We sell plug-in modules to hobbyists and schools, and they keep asking for a knob they can wire to a microcontroller: turn it to scroll, press it to select. I'd like our own rotary encoder module with a push switch, on a small board. Plan on 500,000 a year, at no more than 60 cents each to make.

Some things are fixed. Customers push on standard knobs for a 6 mm D-shaft, 4.5 mm across the flat, and need at least 6 mm of flat. The module screws to two M2.5 posts 14 mm apart. Jumper leads go on five pins at 2.54 mm, for CLK, DT, SW, + and GND, and must leave sideways. Supply is 5 V; each line idles high, drops when active and draws under 1 mA. The board can be 29 x 21 mm at most, with pins sticking out up to 6 mm, and the whole thing 26 mm high, including anything under the board. It should turn endlessly with 20 clicks a turn, one full pulse on each line per click, at 3 to 10 mN·m. CLK and DT edges must stay at least 1.5 degrees apart so slow code can read the direction. A press should take 4 to 8 N over 0.3 to 0.8 mm.

These end up in sheds and greenhouses, 0 to 40 °C and damp, and should last 10,000 turns and 10,000 presses. People will lean on the knob with 80 N and yank it off with 50 N. We're a small-parts shop: our press tools deliver single loose pieces, and there's no station for trimming metal further down the line.

# The design

Heights are from the board's top face; radii and angles are about the shaft's axis.

**What the brief means for the mechanism**

- Twenty pulses make a cycle of 18°. Two signals a quarter cycle apart have edges 4.5° apart, so 3° may be lost to play.
- The 80 N push must reach the board without passing through the turning contacts. The 50 N pull must pass from the shaft through the housing to the solder joints.
- Damp swells plastics, so a plastic bearing needs room.

**Numbered decisions**

1. **Sliding contacts.** An optical reader needs a lamp that is always lit and two detectors; a magnetic one needs a sensor chip. Either takes a large share of 60 cents. Stamped contacts need only three 10 kΩ pull-ups: 5 V / 10 kΩ = 0.5 mA a line.

2. **One ring of tracks.** Three concentric tracks, each 0.55 mm wide with 0.3 mm between them, would add 1.7 mm of radius outside the switch. The housing, frame and wiper would all grow with it, at more cost. Instead, the common contact and two combs share one ring, at radii from 3.9 to 4.45 mm.

3. **Four fingers.** Fingers must stand whole cycles apart. Three equal gaps of 120° are 6.67 cycles; four of 90° are exactly five. Each comb therefore has five teeth, 9° wide. The common contact spans 100°, so a finger always lies on it. The combs are offset by 4.5°. In every click position both signal fingers rest on plastic, so both lines idle high.

4. **Snap domes under the shaft.** A boxed push switch on the board, about 3.5 mm high, would lift the shaft by nearly 2 mm, and it costs more than bare domes, which need only two more stamped contacts. One 300 gf dome gives only 2.9 N, so two are nested: 5.9 N. The centre contact lies 0.17 mm below the rim contact, which makes the stroke 0.5 mm.

5. **Pressing is separate from turning.** The shaft ends in a 3.4 x 1.8 mm blade that slides in the rotor's slot. Its 0.05 mm of play gives 0.05 / 1.44 = 2° of backlash. A plastic pusher in the same slot carries the push to the domes and insulates the shaft. The wiper's pressure doesn't change in a press.

6. **The click.** Twenty ridges on the rotor pass under two opposite bumps of a flat spring, 0.08 mm thick. With about 0.6 N a bump near the top of the 35° flank: 2 x 0.6 N x tan(35° + 6°) x 4.1 mm = 4.3 mN·m. The same spring holds the rotor down against the wiper's lift of 4 x 0.1 N.

7. **Rotor bearing.** A 5.71 mm spigot runs inside four pads at 5.8 mm. The rotor is acetal, which takes up little water: I estimate that damp heat swells it by 0.5%, or 0.03 of the 0.09 mm, and that a damp base may outgrow it by as much. Unfilled PA6 would take all 0.09 mm.

8. **Shaft and bushing.** The journal is 3.95 mm in a 4 mm bore, which guides it over about 5 mm. A wire ring in a groove holds the shaft in. A 45° seat in the bushing presses it against the groove's floor when the knob is pulled. The 0.1 mm of float below the seat keeps the ring from rubbing and from preloading the domes.

9. **Closing the body.** A steel frame drops over the bushing, and four feet fold under the base. This clamps the stack without screws. The frame has no solder lugs, so the five terminals alone hold the encoder on the board.

10. **Board.** It is 26 x 19 x 1.6 mm. The screw holes lie along one long edge and the right-angle header along a short one, so leads leave sideways and clear the knob.

**Making it at 500,000 a year**

- Shaft and bushing: die-cast zinc. Turning a 6 mm shaft from brass bar wastes metal and machine time; here only the journal and groove are turned and the tip is faced. The shaft is parted along its axis, so its flats draw.
- Terminals: phosphor bronze, 0.4 mm, stamped and silver plated. One joined lead frame would need cropping after moulding, which the shop can't do, so there are five separate stampings.
- Base: PA6-GF30 moulded round the terminals. Eleven pins press the contacts against the core; their holes remain in the underside.
- Rotor: moulded acetal, with its ridges and slot open along the pull. Pusher: moulded PA6-GF30.
- Wiper: stamped phosphor bronze, 0.08 mm, silver plated. Detent spring: stamped and pressed stainless strip.
- Frame: stamped soft steel, tin plated, delivered with straight feet.
- Ring: coiled spring wire.
- Board: made in panels with rails, because 19 mm is narrow for a conveyor.
- Bought: domes, header and resistors.

**Assembly**

1. Stake the detent spring under the bushing. Insert the greased shaft and push the ring over its end into the groove.
2. Stake the wiper under the rotor and grease the rotor's ridges.
3. Grease the base's tracks; lay in the domes, then the rotor, then the pusher.
4. Lower the bushing and shaft so that the blade enters the slot.
5. Fit the frame and fold its feet. It has no lead-in, so a fixture must guide it.
6. Test pulses, torque and switch.
7. Reflow the resistors first, then insert the encoder and header and solder their leads one by one. Acetal melts near 170 °C and PA6 near 220 °C, so the encoder can't go through the oven.

**Check against the brief**

- Knob seat: met; 6 mm round, 4.5 mm across the flat, 6.7 mm of flat where at least 6 is asked.
- Posts and header: met; 2.7 mm holes 14 mm apart, five pins at 2.54 mm.
- Size: met; 26 x 19 mm (limit 29 x 21), pins 4.8 mm over the edge (limit 6), 23.3 mm high including the leads below (limit 26).
- Supply and lines: to be tested; 0.5 mA each through the 10 kΩ pull-ups. The program leaves out the resistors and the board's tracks, which must still be drawn.
- Clicks and pulses: met; 20 of each, from 20 ridges and 4 fingers x 5 teeth, with no end stop.
- Edge spacing: to be tested. With bearing and spigot each 0.02 mm off, the base 0.03 mm outgrown and 0.01 mm for the wiper's peg holes, the wiper can sit (0.09 + 0.04 + 0.03) / 2 + 0.01 = 0.09 mm off centre: 4.5° - 2 x 0.09 / 4.175 rad = 2.0°. On dry ridges the rotor jumps through its backlash later and could go below 1.5°, so the grease matters.
- Torque: to be tested; about 4.3 mN·m by the sum above.
- Press: to be tested. The domes' rating gives 5.9 N, but the 0.5 mm stroke takes them 0.17 mm past flat, further than on a plain board.
- 80 N push: to be tested. The pusher's 1.3 mm pip sees 80 / 1.33 mm² = 60 MPa. On two posts the board bends as a cantilever: 80 N x 8.7 mm / 8.8 mm³ = 79 MPa. Both are moderate, but the screws are pried, and their pull on the posts has to be worked out.
- 50 N pull: to be tested. Each right-hand leg takes about 13 N at 1 mm from the base: 13 / 0.035 mm³ = 370 MPa, bearable for hard bronze, which yields near 550 MPa. The legs are the weak link, because the frame has no lugs. The 98 N proof load each way goes beyond the brief, and in pull it gives 370 x 98 / 50 = 725 MPa, so they would bend. This stays open: before release the frame needs soldered lugs, or the legs a larger section.
- Damp and heat: to be tested. With the acetal rotor swollen by 0.03 mm, and bearing and spigot each 0.02 mm tight, 0.09 - 0.03 - 2 x 0.02 = 0.02 mm of bearing play remains. A PA6 rotor would bind there even with 0.12 mm of play: 0.12 - 0.09 - 2 x 0.02 = -0.01 mm. The swelling is an estimate, so before release the rotor must turn freely in damp heat. Spigot and bearing must be gauged on first articles. The ring is bare spring steel with only grease against rust, so it needs a damp test or stainless wire.
- Life: to be tested. Silver, grease and rounded contact tips serve it.
- Cost: not costed; parts and labour must be added up against the 60 cents. Stamped contacts, zinc castings, a clamped frame and stock domes serve it.

design.py (build123d, millimetres) builds the pieces and their assembly, and ends with product, the parts list, where each made piece names the folder of its shop programs. Its other words: bodies: what moves as one, the first standing still; joins: how the copies of a body hold; joints: a tree, each at 0 in the pose drawn; holds_by: the pair that keeps a setting, or hand, or load; flexible: thin and springy; stops: copies that meet at the end of a range; order: each copy with the way it comes from, and how far; show: about six seconds of the product at work; set: formed after fitting; bends: pressed aside as the other moves; yearly: how many are made in a year; spec: the ratings, loads, sizes and flows of such a product; turn: leaves its place by turning.

FILE: design.py
from math import cos, radians, sqrt, tan

from build123d import *


# The encoder's pieces have their origin on the shaft's axis, at the top face of the board.
PLAY, DRAFT = 0.1, 1

# Board and header
BOARD_L, BOARD_W, BOARD_T = 26, 19, 1.6
AXIS_X, AXIS_Y = 10.1, 10.9                                     # from the board's front left corner
MOUNT_D, MOUNT_X, MOUNT_Y, MOUNT_SPAN = 2.7, 5.1, 2.2, 14       # clearance for M2.5
PINS, PITCH, PIN_W, STRIP_H = 5, 2.54, 0.64, 2                  # standard 0.1 inch header, 2 mm strip, 6 mm to plug on
HEADER_X, HEADER_Y, STRIP_NECK, PIN_Z, PIN_REACH = 23.5, 10.6, 1.7, 3.3, 7.3
PIN_HOLE, LEAD_HOLE, TAIL = 1, 1.1, 3                           # all leads end TAIL under the board's top

# Base
BODY_L, BODY_W, BODY_R, BASE_H = 12, 11.7, 0.8, 2.9
WAIST_L, WAIST_W = 9.6, 11                                      # where the frame's skirts lie
FOOT_Z, NOTCH_L, NOTCH_H = 0.5, 3, 0.8
ROOM_D, FLOOR_Z, POCKET_Z = 9.6, 1.5, 1.2
BEARING_D, BEARING_OUT, BEARING_ARC = 5.8, 6.5, 40              # four pads centre the rotor on the tracks
DOWEL_D, DOWEL_HOLE, DOWEL_H, DOWEL_SPAN = 1.1, 1.15, 0.8, 8.6
PINCH_D, PINCH_ANGLE = 0.7, 155                                 # the mould's pins press each contact against the core

# Terminals, to the standard hole pattern of 11 mm encoders; the frame has no lugs, so they alone hold it on the board
LEAD_T, LEAD_W, LEG_W, NECK_Z, LEG_Z = 0.4, 1.3, 0.8, 0.7, 0.1
LEAD_R = 2 * LEAD_T                                             # least bend radius of phosphor bronze
LEAD_Y, SWITCH_X, TRACK_X = 2.5, 7, 7.5
TIE_Y, TIE_OUT, BAR_W = 4.35, 0.2, 0.8                          # each comb's tie bar stands proud for the mould to grip
BAR_X, BAR_Y, CONTACT_D = 5.1, 1.3, 1.8
DIP_FROM, DIP_TO = 3, 4.2                                       # the centre contact's lead steps down under the domes
RIM_IN, RIM_OUT, RIM_GAP = 3.2, 3.65, 25
PULSES, FINGERS = 20, 4
CYCLE = 360 / PULSES
PHASE, TOOTH, COMMON, SPINE_END = CYCLE / 4, CYCLE / 2, 100, 150        # degrees
TRACK_IN, TRACK_OUT, SPINE_IN, SPINE_OUT = 3.9, 4.45, 4.75, 5.2

# Bushing and frame
FLANGE_L, FLANGE_W, FLANGE_Z = 11.8, 11.5, 4.2
TUBE_D, TUBE_Z, CHAMFER, COLLAR_D, KEY_W = 7, 11.2, 0.5, 8.2, 2.1
KEY_BACK = 4.7                                                  # rear key and notch stop short of the bend
BORE_D, MOUTH, SEAT_D, SEAT_Z, CEILING_Z = 4, 0.25, 5, 5.9, 3.6         # the ring's 45 degree seat meets the bore at SEAT_Z
FRAME_T, FRAME_R, SKIRT_L, SKIRT_Z, FOOT_W, FOOT_L = 0.4, 0.2, 8.8, 0.65, 1.6, 1.4
BEAD_L, BEAD_W, BEAD_H, BEAD_Z = 4.4, 0.8, 0.25, 2.1

# Shaft: the standard 6 mm D seat for push-on knobs, 4.5 across the flat
SHAFT_D, SHAFT_FLAT, SHAFT_Z, EDGE, STROKE = 6, 4.5, 20.3, 0.3, 0.5
POSE = 9 * CYCLE                                                # at rest in a detent
FLAT_L, JOURNAL_D = 7, BORE_D - 0.05
FLOAT, RESERVE = 0.1, 0.2                                       # end float at rest, and room under the shoulder when pressed
DRIVE_D, DRIVE_W, DRIVE_PLAY = 3.4, 1.8, 0.05                   # a blade with 2 degrees of backlash
TIP_Z, BLADE_Z, LAND_Z, LEAD_IN = 2.8, 4.7, 5.1, 0.15
WIRE_D, GROOVE_D, GROOVE_W, RING_ARC = 0.35, 3.65, 0.4, 300

# Rotor and wiper; each finger presses with 0.1 N
ROTOR_D, ROTOR_Z, DISC_Z, HUB_D, HUB_Z = 8.9, 1.95, 2.5, 4.5, 4
SPIGOT_D, SPIGOT_H = BEARING_D - 0.09, 0.3                      # the play lets the acetal swell with damp and heat
RIDGE_IN, RIDGE_Z, RIDGE_R, RIDGE_FLANK, RIDGE_TILT = 3.7, 2.9, 0.1, 35, 4
PEG_D, PEG_HOLE, HEAD_D, HEAD_H, WIPER_PEG_R = 0.7, 0.72, 1.1, 0.15, 3.95
WIPER_T, WIPER_R, WIPER_RING, ARM_IN, ARM_OUT, ARM_L = 0.08, 0.25, 3.7, 3.85, 4.5, 2.5
WIPER_BORE = BEARING_OUT + 3 * PLAY                             # ring and peg heads run clear of the base's pads
SLIT_W, SLIT_ANGLE = 0.1, -28
HEEL_W, HEEL_SLOPE, ARM_FREE, TOE_ANGLE, SPOKE_ANGLE, SPOKE_ARC = 0.9, 30, 6, 6, -64, 22

# Detent spring: each bump presses with 0.3 N in a groove and 0.7 N on a crest, about 4.3 mN m a click
SPRING_T, SPRING_R, SPRING_D, SPRING_Z, SPRING_PEG_Y = 0.08, 0.32, 9.1, 3.3, 3.5
WINDOW_L, WINDOW_W, WINDOW_R, PAD_W = 6.8, 5, 0.8, 1.2
WING_X, WING_R, WING_ANGLE, BUMP_H, BUMP_SLOPE = 1, 0.7, 8, 0.5, 40

# Push switch: two nested stock domes snap at 6 N and land on the sunken centre contact, which ends the stroke
DOMES, DOME_D, DOME_W, DOME_LEG, DOME_RISE, DOME_T = 2, 7, 5.2, 1.4, 0.33, 0.06
PUSHER_L, PIP_D, PIP_H = 3, 1.5, 0.25
PUSHER_FLATS, PUSHER_SLANT = 2, 30                              # slanted ends leave the gate's stub 0.7 of room in the rotor's slot

UP = (Align.CENTER, Align.CENTER, Align.MIN)
TOP_Z, SHOULDER_Z = FLANGE_Z + FRAME_T, TUBE_Z + STROKE + RESERVE
CONTACT_Z, PIP_Z = POCKET_Z + DOME_RISE - STROKE, POCKET_Z + DOME_RISE + DOMES * DOME_T
RING_R = (GROOVE_D + WIRE_D) / 2
RING_Z = SEAT_Z - (RING_R - BORE_D / 2) - WIRE_D / sqrt(2) - FLOAT
TEETH = [(i + 3) * CYCLE - (CYCLE - PHASE) / 2 for i in range(PULSES // FINGERS)]
MOUNTS = [(MOUNT_X - AXIS_X + i * MOUNT_SPAN, MOUNT_Y - AXIS_Y) for i in range(2)]
PIN_SPOTS = [(HEADER_X - AXIS_X, HEADER_Y - AXIS_Y + (PINS // 2 - i) * PITCH) for i in range(PINS)]
LEAD_SPOTS = {"A": (-TRACK_X, LEAD_Y), "C": (-TRACK_X, 0), "B": (-TRACK_X, -LEAD_Y), "D": (SWITCH_X, LEAD_Y), "E": (SWITCH_X, -LEAD_Y)}
LEG_EDGE = [(LEAD_W / 2, NECK_Z), (LEG_W / 2, LEG_Z), (LEG_W / 2, LEG_W / 2 - TAIL), (LEG_W / 4, -TAIL)]     # half width, height


def sector(inner, outer, start, end):
    with BuildSketch() as s:
        with BuildLine():
            a, b = (CenterArc((0, 0), r, start, end - start) for r in (inner, outer))
            Line(a @ 0, b @ 0)
            Line(a @ 1, b @ 1)
        make_face()
    return s.sketch


def flatted(d, across):
    with BuildSketch() as s:
        Circle(d / 2)
        Rectangle(across, 2 * d, mode=Mode.INTERSECT)
    return s.sketch


def dome_plan(play):
    """Four legs on the diagonals with hollow sides between them, or with play the pocket for them."""
    r, leg = DOME_D / 2 + play, DOME_LEG / 2 + play
    tip = Vector(sqrt(r ** 2 - leg ** 2), -leg).rotate(Axis.Z, 45)
    with BuildSketch() as s:
        with BuildLine(mode=Mode.PRIVATE) as side:
            ThreePointArc((tip.X, -tip.Y), (DOME_W / 2 + play, 0), tip)
            ThreePointArc(tip, Vector(r, 0).rotate(Axis.Z, 45), (tip.Y, tip.X))
        make_face([edge.rotate(Axis.Z, 90 * i) for i in range(4) for edge in side.edges()])
    return s.sketch


def folded(plane, path, t, r, width):
    """Strip of thickness t, bent at the inside radius r along its middle line."""
    with BuildPart() as p:
        with BuildSketch(plane):
            with BuildLine():
                FilletPolyline(path, radius=r + t / 2)
            trace(line_width=t)
        extrude(amount=width / 2, both=True)
    return p.part


def peg(sheet_t, staked):
    """Points down from z = 0, through a sheet; staking spreads its end into a head."""
    with BuildPart() as p:
        with BuildSketch():
            Circle(PEG_D / 2)
        extrude(amount=-sheet_t - (0 if staked else HEAD_H * (HEAD_D / PEG_D) ** 2))
        if staked:
            with BuildSketch(Plane.XY.offset(-sheet_t)):
                Circle(HEAD_D / 2)
            extrude(amount=-HEAD_H)
    return p.part


def waist():
    with BuildPart() as p, GridLocations(0, WAIST_W + 1, 1, 2):
        Box(WAIST_L, 1, TOP_Z, align=UP)
    return p.part


def drafted(d, low, high, angle):
    """A round of diameter d at the height low, which narrows toward high."""
    with BuildPart() as p, Locations((0, 0, low)):
        Cone(d / 2, d / 2 - (high - low) * tan(radians(angle)), high - low, align=UP)
    return p.part


def make_board():
    with BuildPart() as p:
        with BuildSketch():
            with Locations((-AXIS_X, -AXIS_Y)):
                Rectangle(BOARD_L, BOARD_W, align=Align.MIN)
            with Locations(MOUNTS):
                Circle(MOUNT_D / 2, mode=Mode.SUBTRACT)
            with Locations(PIN_SPOTS):
                Circle(PIN_HOLE / 2, mode=Mode.SUBTRACT)
            with Locations(*LEAD_SPOTS.values()):
                Circle(LEAD_HOLE / 2, mode=Mode.SUBTRACT)
        extrude(amount=BOARD_T)
    return p.part


def make_header_strip():
    with BuildPart() as p:
        with BuildSketch():
            with GridLocations(0, PITCH, 1, PINS):
                Rectangle(PITCH, STRIP_NECK)
                Rectangle(STRIP_NECK, PITCH)
            chamfer([v for v in vertices() if abs(v.X) > STRIP_NECK / 2 + PLAY], EDGE)
            with GridLocations(0, PITCH, 1, PINS):
                Rectangle(PIN_W, PIN_W, mode=Mode.SUBTRACT)
        extrude(amount=STRIP_H)
    return p.part


def make_header_pin():
    with BuildPart() as p:
        add(folded(Plane.XZ, [(0, -TAIL), (0, PIN_Z), (PIN_REACH, PIN_Z)], PIN_W, PIN_W / 2, PIN_W))
        chamfer(faces().sort_by(Axis.X)[-1].edges() + faces().sort_by(Axis.Z)[0].edges(), 0.15)
    return p.part


def lead_plan(name):
    """A terminal seen from above, up to the bend of its leg."""
    x, y = LEAD_SPOTS[name]
    bend = abs(x) - LEAD_R - LEAD_T / 2
    with BuildSketch() as s:
        if name in "AB":        # comb
            with Locations((-bend, LEAD_Y)):
                Rectangle(bend, LEAD_W, align=(Align.MIN, Align.CENTER))
            with Locations((0, TIE_Y)):
                Rectangle(BODY_L / 2 + TIE_OUT, BAR_W, align=(Align.MIN, Align.CENTER))
            Circle(SPINE_IN, mode=Mode.SUBTRACT)
            add(sector(SPINE_IN, SPINE_OUT, TEETH[0] - TOOTH / 2, SPINE_END))
            for angle in TEETH:
                add(sector(TRACK_IN, SPINE_IN, angle - TOOTH / 2, angle + TOOTH / 2))
            if name == "B":
                mirror(about=Plane.XZ, mode=Mode.REPLACE)
        elif name == "C":       # common sector
            Rectangle(bend, LEAD_W, align=(Align.MAX, Align.CENTER))
            Circle(TRACK_IN + PLAY, mode=Mode.SUBTRACT)
            add(sector(TRACK_IN, TRACK_OUT, 180 - COMMON / 2, 180 + COMMON / 2))
        else:                   # centre or rim contact
            run = 0 if name == "D" else -BAR_Y
            with Locations((0, run)):
                Rectangle(BAR_X, BAR_W, align=(Align.MIN, Align.CENTER))
            with Locations((BAR_X, (run + y) / 2)):
                Rectangle(BAR_W, abs(y - run) + BAR_W)
            with Locations((BAR_X - BAR_W / 2, y)):
                Rectangle(bend - BAR_X + BAR_W / 2, LEAD_W, align=(Align.MIN, Align.CENTER))
            if name == "D":
                Circle(CONTACT_D / 2)
            else:
                Circle(RIM_IN, mode=Mode.SUBTRACT)
                add(sector(RIM_IN, RIM_OUT, RIM_GAP, 360 - RIM_GAP))
    return s.sketch


def lead_top(name):
    return FLOOR_Z if name in "ACB" else POCKET_Z


def lead_path(name):
    """Middle line of a terminal, outward from its contact and down its leg."""
    reach, z = abs(LEAD_SPOTS[name][0]), lead_top(name) - LEAD_T / 2
    low = CONTACT_Z - LEAD_T / 2
    start = [(-reach, low), (DIP_FROM, low), (DIP_TO, z)] if name == "D" else [(-reach, z)]
    return [*start, (reach, z), (reach, -TAIL)]


def make_terminal(name):
    x, y = LEAD_SPOTS[name]
    side = 1 if x > 0 else -1
    with BuildPart() as p:
        with BuildSketch(Plane.XY.offset(-TAIL)):
            add(lead_plan(name))
            with Locations((x, y)):
                Rectangle(2 * (LEAD_R + LEAD_T), LEAD_W)
        extrude(amount=TAIL + FLOOR_Z, dir=(0, 0, 1))
        add(folded(Plane.XZ, [(side * u, z) for u, z in lead_path(name)], LEAD_T, LEAD_R, BODY_W), mode=Mode.INTERSECT)
        with BuildSketch(Plane.YZ.offset(x)):       # the leg narrows to a point
            for hand in 1, -1:
                Polygon([(y + hand * w, z) for w, z in [*LEG_EDGE, (LEAD_W / 2, -TAIL)][::-hand]], align=None)
        extrude(amount=LEAD_R + LEAD_T, both=True, mode=Mode.SUBTRACT)
    return p.part


def make_base():
    with BuildPart() as p:
        for start, end, taper in (POCKET_Z, 0, DRAFT), (POCKET_Z, FLOOR_Z, 0), (FLOOR_Z, BASE_H, DRAFT):
            with BuildSketch(Plane.XY.offset(start)):
                RectangleRounded(BODY_L, BODY_W, BODY_R)
            extrude(amount=end - start, taper=taper)
        add(waist(), mode=Mode.SUBTRACT)
        add(drafted(ROOM_D, FLOOR_Z, BASE_H, -DRAFT), mode=Mode.SUBTRACT)       # rotor room
        with BuildSketch(Plane.XY.offset(FLOOR_Z)), PolarLocations(0, 4):       # the rotor's bearing, between the domes' legs
            add(sector(DOME_W / 2, BEARING_OUT / 2, -BEARING_ARC / 2, BEARING_ARC / 2))
        extrude(amount=ROTOR_Z - FLOOR_Z, dir=(0, 0, 1))
        with BuildSketch(Plane.XY.offset(CONTACT_Z)):       # dome pocket
            add(dome_plan(PLAY))
            Circle(BEARING_D / 2)
        extrude(amount=BASE_H, mode=Mode.SUBTRACT)
        track, rim = (TRACK_IN + TRACK_OUT) / 2, (RIM_IN + RIM_OUT) / 2
        pinches = [(track, side * angle, FLOOR_Z) for side in (1, -1) for angle in (*TEETH[1::2], PINCH_ANGLE)]
        for r, angle, top in *pinches, *[(rim, 45 + 90 * i, POCKET_Z) for i in range(4)], (0, 0, CONTACT_Z):
            with PolarLocations(r, 1, angle):
                Cylinder(PINCH_D / 2, top - LEAD_T, align=UP, mode=Mode.SUBTRACT)
        with Locations((0, 0, BASE_H - DOWEL_H - 2 * PLAY)), GridLocations(DOWEL_SPAN, DOWEL_SPAN, 2, 2):
            Cylinder(DOWEL_HOLE / 2, BASE_H, align=UP, mode=Mode.SUBTRACT)
        with GridLocations(SKIRT_L - FOOT_W, WAIST_W, 2, 2):        # seats of the frame's feet
            Box(FOOT_W + WAIST_L - SKIRT_L, 2 * FOOT_L, FOOT_Z, align=UP, mode=Mode.SUBTRACT)
        chamfer([e for e in edges().filter_by(Axis.X).filter_by_position(Axis.Z, FOOT_Z, FOOT_Z) if abs(e.center().Y) > WAIST_W / 2 - PLAY], FRAME_R * 0.6)
        with GridLocations(0, WAIST_W, 1, 2):
            Box(NOTCH_L, 1, NOTCH_H, align=UP, mode=Mode.SUBTRACT)
        for name in LEAD_SPOTS:
            add(make_terminal(name), mode=Mode.SUBTRACT)
    return p.part


def collar(play):
    """The bushing's collar with its two keys, or with play the frame's window for them."""
    with BuildSketch(Plane.XY.offset(FLANGE_Z - FRAME_R)) as s:
        Circle(COLLAR_D / 2 + play)
        with Locations((0, KEY_BACK + play)):
            Rectangle(KEY_W + 2 * play, KEY_BACK + play + WAIST_W / 2 + (FRAME_T if play else 0), align=(Align.CENTER, Align.MAX))
    return s.sketch


def make_bushing(staked=True):
    with BuildPart() as p:
        with BuildSketch(Plane.XY.offset(BASE_H)):
            RectangleRounded(FLANGE_L, FLANGE_W, BODY_R)
        extrude(amount=FLANGE_Z - BASE_H, taper=2 * DRAFT)
        add(waist(), mode=Mode.SUBTRACT)
        fillet([e for e in edges().filter_by(Axis.X).group_by(Axis.Z)[-1] if e.length > SKIRT_L], FRAME_R)
        extrude(collar(0), FRAME_T + FRAME_R)
        add(drafted(TUBE_D, TOP_Z, TUBE_Z, DRAFT))
        chamfer(edges().sort_by(Axis.Z)[-1], CHAMFER)
        fillet(edges().filter_by(GeomType.CIRCLE).filter_by_position(Axis.Z, TOP_Z, TOP_Z).sort_by(SortBy.RADIUS)[0], 0.4)
        add(drafted(ROOM_D, BASE_H, CEILING_Z, 3 * DRAFT), mode=Mode.SUBTRACT)      # the detent spring's room
        with BuildSketch(Plane.XZ):     # the ring's room; its conical seat wedges the ring into the groove
            r = SEAT_D / 2 - PLAY
            Polygon((0, CEILING_Z), (SEAT_D / 2, CEILING_Z), (r, SEAT_Z + BORE_D / 2 - r), (0, SEAT_Z + BORE_D / 2), align=None)
        revolve(axis=Axis.Z, mode=Mode.SUBTRACT)
        Cylinder(BORE_D / 2, TUBE_Z, align=UP, mode=Mode.SUBTRACT)
        chamfer(edges().group_by(Axis.Z)[-1].sort_by(SortBy.RADIUS)[0], MOUTH)
        with BuildSketch(Plane.XY.offset(BASE_H)), GridLocations(DOWEL_SPAN, DOWEL_SPAN, 2, 2):
            Circle(DOWEL_D / 2)
        extrude(amount=-DOWEL_H, taper=3 * DRAFT)
        with Locations((0, 0, SPRING_Z)):       # the detent spring's pads and pegs
            with GridLocations(0, (WINDOW_W + ROOM_D) / 2, 1, 2):
                Box(PAD_W, (ROOM_D - WINDOW_W) / 2, CEILING_Z - SPRING_Z, align=UP)
            with GridLocations(0, 2 * SPRING_PEG_Y, 1, 2):
                add(peg(SPRING_T, staked))
    return p.part


def frame_plate():
    with BuildSketch() as s:
        RectangleRounded(FLANGE_L, FLANGE_W - 2 * PLAY, BODY_R)
        with GridLocations(0, WAIST_W, 1, 2):       # bend reliefs
            Rectangle(WAIST_L, 2 * FRAME_R + FRAME_T, mode=Mode.SUBTRACT)
        Rectangle(SKIRT_L, WAIST_W - 2 * FRAME_R)
    return s.sketch


def make_frame(closed=True):
    y, z = (WAIST_W + FRAME_T) / 2, FOOT_Z - FRAME_T / 2
    saved = (FRAME_R + FRAME_T / 2) * (2 - radians(90))
    foot = [(y, z), (y - FOOT_L, z)] if closed else [(y, z - FOOT_L + saved)]
    half = [(y, TOP_Z - FRAME_T / 2), *foot]
    with BuildPart() as p:
        add(folded(Plane.YZ, [(-u, v) for u, v in half[::-1]] + half, FRAME_T, FRAME_R, SKIRT_L))
        with Locations((0, 0, SKIRT_Z - TOP_Z)):
            Box(SKIRT_L - 2 * FOOT_W, 2 * BODY_W, TOP_Z, align=UP, mode=Mode.SUBTRACT)
        with BuildSketch(Plane.XY.offset(FLANGE_Z)):
            add(frame_plate())
        extrude(amount=FRAME_T)
        extrude(collar(PLAY), FRAME_T + FRAME_R, mode=Mode.SUBTRACT)
        for side in 1, -1:      # stiffening beads
            for depth, mode in (FRAME_T, Mode.ADD), (0, Mode.SUBTRACT):
                with BuildSketch(Plane((0, side * (WAIST_W / 2 + depth), BEAD_Z), (1, 0, 0), (0, side, 0))):
                    RectangleRounded(BEAD_L + 2 * BEAD_H, BEAD_W + 2 * BEAD_H, 2 * BEAD_H)
                extrude(amount=BEAD_H, taper=45, mode=mode)
        crowns = faces().filter_by(Axis.Y).sort_by(Axis.Y)
        fillet(crowns[0].edges() + crowns[-1].edges(), BEAD_H - 0.05)
    return p.part


def make_shaft():
    head, journal, groove, seat = SHAFT_D / 2, JOURNAL_D / 2, GROOVE_D / 2, RING_Z - WIRE_D / 2
    with BuildPart() as p:
        with BuildSketch(Plane.XZ):
            Polygon((0, BLADE_Z), (DRIVE_D / 2, BLADE_Z), (journal, LAND_Z), (journal, seat), (groove, seat),
                    (groove, seat + GROOVE_W), (journal, seat + GROOVE_W), (journal, SHOULDER_Z), (head - EDGE, SHOULDER_Z),
                    (head, SHOULDER_Z + EDGE), (head, SHAFT_Z - CHAMFER), (head - CHAMFER, SHAFT_Z), (0, SHAFT_Z), align=None)
        revolve(axis=Axis.Z)
        flat, low = SHAFT_FLAT - head, SHAFT_Z - FLAT_L
        with BuildSketch(Plane.XZ):
            Polygon((flat, low), (head, low), (head, SHAFT_Z), (flat - EDGE, SHAFT_Z), (flat, SHAFT_Z - EDGE), align=None)
        extrude(amount=head, both=True, mode=Mode.SUBTRACT)
        with BuildSketch(Plane.XY.offset(TIP_Z)):       # drive end
            add(flatted(DRIVE_D, DRIVE_W))
        extrude(amount=BLADE_Z - TIP_Z)
        chamfer(edges().group_by(Axis.Z)[0], LEAD_IN)
    return p.part


def make_ring():        # pushed over the shaft's cone, it springs into the groove
    with BuildPart() as p:
        with BuildSketch(Plane.XZ), Locations((RING_R, RING_Z)):
            Circle(WIRE_D / 2)
        revolve(axis=Axis.Z, revolution_arc=RING_ARC)
    return p.part


def ridge():
    """Its round crest rises outward as a lifted bump does, so that the two touch along a line."""
    rim, flank = ROTOR_D / 2, radians(RIDGE_FLANK)
    point, depth = RIDGE_R / cos(flank) - RIDGE_R, RIDGE_Z - DISC_Z + PLAY
    half = (point + depth) / tan(flank)
    with BuildPart() as p:
        with BuildSketch(Plane(((RIDGE_IN + rim) / 2, 0, RIDGE_Z), (0, 1, 0), (1, 0, tan(radians(RIDGE_TILT))))):
            Polygon((-half, -depth), (half, -depth), (0, point), align=None)
            fillet(vertices().sort_by(Axis.Y)[-1], RIDGE_R)
        extrude(amount=rim - RIDGE_IN, both=True)
    return p.part

def make_rotor(staked=True):
    rim, spigot, low = ROTOR_D / 2, SPIGOT_D / 2, ROTOR_Z - SPIGOT_H
    with BuildPart() as p:
        with PolarLocations(0, PULSES, CYCLE / 2):
            add(ridge())
        Cylinder(rim, HUB_Z, align=UP, mode=Mode.INTERSECT)
        Cylinder(RIDGE_IN, HUB_Z, align=UP, mode=Mode.SUBTRACT)
        with BuildSketch(Plane.XZ):     # the disc stands on the base's bearing; the spigot runs in it and shuts the domes in
            Polygon((0, PIP_Z + 2 * PLAY), (spigot - PLAY, low), (spigot, low + PLAY / 2), (spigot, ROTOR_Z), (rim, ROTOR_Z), (rim, DISC_Z),
                    (WINDOW_L / 2 - 2 * PLAY, DISC_Z), (HUB_D / 2, RIDGE_Z), (HUB_D / 2, HUB_Z), (0, HUB_Z), align=None)
        revolve(axis=Axis.Z)
        extrude(flatted(DRIVE_D + 2 * PLAY, DRIVE_W + DRIVE_PLAY), HUB_Z, mode=Mode.SUBTRACT)
        chamfer(faces().sort_by(Axis.Z)[-1].inner_wires()[0].edges(), LEAD_IN)
        with Locations((0, 0, ROTOR_Z)), PolarLocations(WIPER_PEG_R, FINGERS, SPOKE_ANGLE):
            add(peg(WIPER_T, staked))
    return p.part

def wiper_path():
    """Middle line of an arm, from the plate to the toe; the rounded heel presses on the floor along the x axis; free, the arm is bent ARM_FREE further."""
    heel = FLOOR_Z + WIPER_R + WIPER_T - (WIPER_R + WIPER_T / 2) / cos(radians(HEEL_SLOPE))
    plate, knee = ROTOR_Z - WIPER_T / 2, heel + HEEL_W / 2 * tan(radians(HEEL_SLOPE))
    return [(-ARM_OUT, plate), (-ARM_L, plate), (-HEEL_W / 2, knee), (0, heel), (HEEL_W / 2, knee)]


def wiper_plan():
    """A quarter of the plate: its spoke, and its arm, which is slit into twin tines."""
    middle = (ARM_IN + ARM_OUT) / 2
    with BuildSketch() as s:
        add(sector(ARM_IN, ARM_OUT, SPOKE_ANGLE, TOE_ANGLE))
        add(sector(middle - SLIT_W / 2, middle + SLIT_W / 2, SLIT_ANGLE, TOE_ANGLE), mode=Mode.SUBTRACT)
        add(sector(WIPER_RING, ARM_OUT, SPOKE_ANGLE - SPOKE_ARC / 2, SPOKE_ANGLE + SPOKE_ARC / 2))
    return s.sketch


def make_wiper():       # one finger always lies on C, one passes over each comb
    with BuildPart() as arm:
        extrude(wiper_plan(), ROTOR_Z, dir=(0, 0, 1))
        add(folded(Plane.YZ, wiper_path(), WIPER_T, WIPER_R, ROOM_D), mode=Mode.INTERSECT)
    with BuildPart() as p:
        with BuildSketch(Plane.XY.offset(ROTOR_Z)):
            Circle(WIPER_RING)
            Circle(WIPER_BORE / 2, mode=Mode.SUBTRACT)
        extrude(amount=-WIPER_T)
        with PolarLocations(0, FINGERS):
            add(arm.part)
        with PolarLocations(WIPER_PEG_R, FINGERS, SPOKE_ANGLE):
            Cylinder(PEG_HOLE / 2, ROTOR_Z, align=UP, mode=Mode.SUBTRACT)
    return p.part


def spring_sheet(t):
    """Strip with the bumps' fold along x, bent down on both sides of the pads."""
    r, slope, z = SPRING_R + SPRING_T / 2, radians(BUMP_SLOPE), SPRING_Z - SPRING_T / 2
    point = BUMP_H + r / cos(slope) - r
    end = z - (BODY_L / 2 - WING_X) * tan(radians(WING_ANGLE))
    with BuildPart() as p:
        with BuildLine(Plane.XZ) as path:
            FilletPolyline((0, z), (WING_X, z), (BODY_L / 2, end), radius=WING_R)
        with BuildSketch(Plane.YZ):
            with BuildLine():
                FilletPolyline((-BODY_L / 2, z), (-point / tan(slope), z), (0, z - point), (point / tan(slope), z), (BODY_L / 2, z), radius=r)
            trace(line_width=t)
        sweep(path=path.wire())
        mirror(about=Plane.YZ)
    return p.part


def spring_plan():
    with BuildSketch() as s:
        Circle(SPRING_D / 2)
        add(flatted(WINDOW_L, WINDOW_W), rotation=90, mode=Mode.SUBTRACT)
        fillet(face().inner_wires()[0].vertices(), WINDOW_R)
        with GridLocations(0, 2 * SPRING_PEG_Y, 1, 2):
            Circle(PEG_HOLE / 2, mode=Mode.SUBTRACT)
    return s.sketch


def make_detent_spring():       # drawn free, 0.3 into its grooves; the bumps overhang the ridges, so no cut edge rubs
    with BuildPart() as p:
        extrude(spring_plan(), FLANGE_Z)
        add(spring_sheet(SPRING_T), mode=Mode.INTERSECT)
    return p.part


def make_dome():        # its legs stand on the rim contact
    r = (DOME_D ** 2 / 4 + DOME_RISE ** 2) / (2 * DOME_RISE)
    with BuildPart() as p:
        extrude(dome_plan(0), BASE_H, dir=(0, 0, 1))
        with Locations((0, 0, POCKET_Z + DOME_RISE - r)):
            Sphere(r + DOME_T, mode=Mode.INTERSECT)
            Sphere(r, mode=Mode.SUBTRACT)
    return p.part


def make_pusher():      # slides in the rotor's slot, pivots on its pip and insulates the shaft
    with BuildPart() as p:
        with BuildSketch(Plane.XY.offset(TIP_Z)):
            RectangleRounded(DRIVE_W - PLAY, PUSHER_L, PLAY)
            Rectangle(2 * PUSHER_L, PUSHER_FLATS, rotation=-PUSHER_SLANT, mode=Mode.INTERSECT)
        extrude(amount=PIP_Z + PIP_H - TIP_Z)
        with Locations((0, 0, PIP_Z)):
            Cone(PIP_D / 2 - PLAY, PIP_D / 2, PIP_H, align=UP)
    return p.part


if __name__ == "__main__":
    seat = Location((0, 0, TAIL))
    turned = Location((0, 0, TAIL), (0, 0, POSE))
    pin, dome = make_header_pin(), make_dome()
    assembly = Compound(children=[
        Location((0, 0, TAIL - BOARD_T)) * make_board(),  # Board-1
        Location((*PIN_SPOTS[PINS // 2], TAIL)) * make_header_strip(),  # Header strip-1
        *[Location((x, y, TAIL)) * pin for x, y in PIN_SPOTS],  # Header pin
        seat * make_base(),  # Base-1
        seat * make_terminal("A"),  # Terminal A-1
        seat * make_terminal("B"),  # Terminal B-1
        seat * make_terminal("C"),  # Terminal C-1
        seat * make_terminal("D"),  # Terminal D-1
        seat * make_terminal("E"),  # Terminal E-1
        *[Location((0, 0, TAIL + i * DOME_T)) * dome for i in range(DOMES)],  # Dome
        seat * make_bushing(),  # Bushing-1
        seat * make_detent_spring(),  # Detent spring-1
        seat * make_frame(),  # Frame-1
        turned * make_rotor(),  # Rotor-1
        turned * make_wiper(),  # Wiper-1
        turned * make_shaft(),  # Shaft-1
        turned * make_ring(),  # Retaining ring-1
        turned * make_pusher(),  # Pusher-1
    ])

HEADER = "pin header 1x5, 2.54 mm, right angle"
TERMINALS = [f"Terminal {n}-1" for n in LEAD_SPOTS]
HEADER_PINS = [f"Header pin-{i + 1}" for i in range(PINS)]
DOME_STACK = [f"Dome-{i + 1}" for i in range(DOMES)]
product = {
    "name": "Rotary encoder module with push switch",
    "yearly": 500000,
    "pieces": {     # the grease on journal, grooves and tracks is left out
        "Board": {"folder": "board", "material": "FR4", "finish": "black plastic"},     # black solder mask
        "Header strip": {"bought": HEADER, "material": "PBT-GF30", "finish": "black plastic"},
        "Header pin": {"bought": HEADER, "material": "brass C260", "finish": "tin"},
        "Base": {"folder": "base", "material": "PA6-GF30", "finish": "#0fae8c plastic"},
        **{f"Terminal {n}": {"folder": f"terminal_{n.lower()}", "material": "phosphor bronze", "finish": "silver", "set": True} for n in LEAD_SPOTS},
        "Dome": {"bought": "snap dome 7 mm, four legs, 300 gf, silver plated", "material": "stainless spring steel 301", "finish": "silver", "flexible": True},
        "Bushing": {"folder": "bushing", "material": "zinc", "finish": "zinc", "set": True},
        "Detent spring": {"folder": "detent_spring", "material": "stainless spring steel 301", "finish": "stainless steel", "flexible": True},
        "Frame": {"folder": "frame", "material": "steel DC01", "finish": "tin", "set": True},
        "Rotor": {"folder": "rotor", "material": "POM", "finish": "white plastic", "set": True},
        "Wiper": {"folder": "wiper", "material": "phosphor bronze", "finish": "silver", "flexible": True},
        "Shaft": {"folder": "shaft", "material": "zinc", "finish": "zinc"},
        "Retaining ring": {"folder": "ring", "material": "spring steel", "finish": "steel", "flexible": True},      # piano wire, stress relieved
        "Pusher": {"folder": "pusher", "material": "PA6-GF30", "finish": "black plastic"},
    },
    "bodies": {"case": ["Board-1"], "rotor": ["Rotor-1", "Wiper-1"], "shaft": ["Shaft-1", "Retaining ring-1", "Pusher-1"]},
    "joins": [
        *[["Base-1", t, "overmould"] for t in TERMINALS],
        *[[lead, "Board-1", "solder"] for lead in TERMINALS + HEADER_PINS],
        ["Bushing-1", "Detent spring-1", "stake"],
        ["Rotor-1", "Wiper-1", "stake"],
        ["Frame-1", "Base-1", "stake"],     # its four feet are folded under the base, and clamp the bushing on it
        ["Retaining ring-1", "Shaft-1", "snap"],
    ],
    "joints": [
        {"name": "turn", "type": "hinge", "on": "case", "moves": "rotor", "at": [0, 0, TAIL + ROTOR_Z], "axis": [0, 0, -1], "holds_by": ["Detent spring-1", "Rotor-1"]},
        {"name": "push", "type": "slide", "on": "rotor", "moves": "shaft", "at": [0, 0, TAIL + HUB_Z], "axis": [0, 0, -1], "range": [-FLOAT, STROKE]},
    ],
    "stops": [
        {"joint": "push", "at": -FLOAT, "between": ["Retaining ring-1", "Bushing-1"]},
        {"joint": "push", "at": STROKE, "between": ["Pusher-1", "Terminal D-1"]},      # with the domes between them
    ],
    "bends": [["Detent spring-1", "Rotor-1"], *[[d, "Pusher-1"] for d in DOME_STACK]],     # the lower dome is pressed through the upper one
    "order": [
        {"group": "top", "steps": [
            {"put": ["Bushing-1"]},
            {"put": ["Detent spring-1"], "from": [0, 0, -1], "travel": 1.5},
            {"put": ["Shaft-1"], "from": [0, 0, 1], "travel": 12},
            {"put": ["Retaining ring-1"], "from": [0, 0, -1], "travel": 4}]},
        {"group": "rotor and wiper", "steps": [
            {"put": ["Rotor-1"]},
            {"put": ["Wiper-1"], "from": [0, 0, -1], "travel": 1.5}]},
        {"group": "encoder", "steps": [
            {"put": TERMINALS[:1]},
            *[{"put": [t], "from": [0, 0, 1], "travel": 6} for t in TERMINALS[1:]],
            {"put": ["Base-1"], "from": [0, 0, 1], "travel": 6},
            *[{"put": [d], "from": [0, 0, 1], "travel": 5} for d in DOME_STACK],
            {"put": ["@rotor and wiper"], "from": [0, 0, 1], "travel": 5},
            {"put": ["Pusher-1"], "from": [0, 0, 1], "travel": 5},
            {"put": ["@top"], "from": [0, 0, 1], "travel": 5},
            {"put": ["Frame-1"], "from": [0, 0, 1], "travel": 25}]},
        {"put": ["Board-1"]},
        {"put": ["@encoder"], "from": [0, 0, 1], "travel": 6},
        {"put": ["Header strip-1", *HEADER_PINS], "from": [0, 0, 1], "travel": 6},
    ],
    "spec": {
        "size": [HEADER_X + PIN_REACH, BOARD_W, TAIL + SHAFT_Z], "grams": 7, "volts": 5,
        "mates": [["Board-1", f"holes {MOUNT_SPAN}"]],
        "work": [{"drive": "push", "by": "finger", "out": "push", "travel": STROKE, "newtons": 6}],
        "loads": [{"on": "Shaft-1", "newtons": 98, "way": [0, 0, -1]}, {"on": "Shaft-1", "newtons": 98, "way": [0, 0, 1]}],
    },
    "show": [
        *[{"move": {"turn": clicks * CYCLE}, "seconds": 0.3} for clicks in (1, 2, 3)],
        {"move": {"turn": 360}, "seconds": 2},
        {"move": {"push": STROKE}, "seconds": 0.5},
        {"move": {"push": 0}, "seconds": 0.5},
        {"move": {"turn": 0}, "seconds": 2},
    ],
}
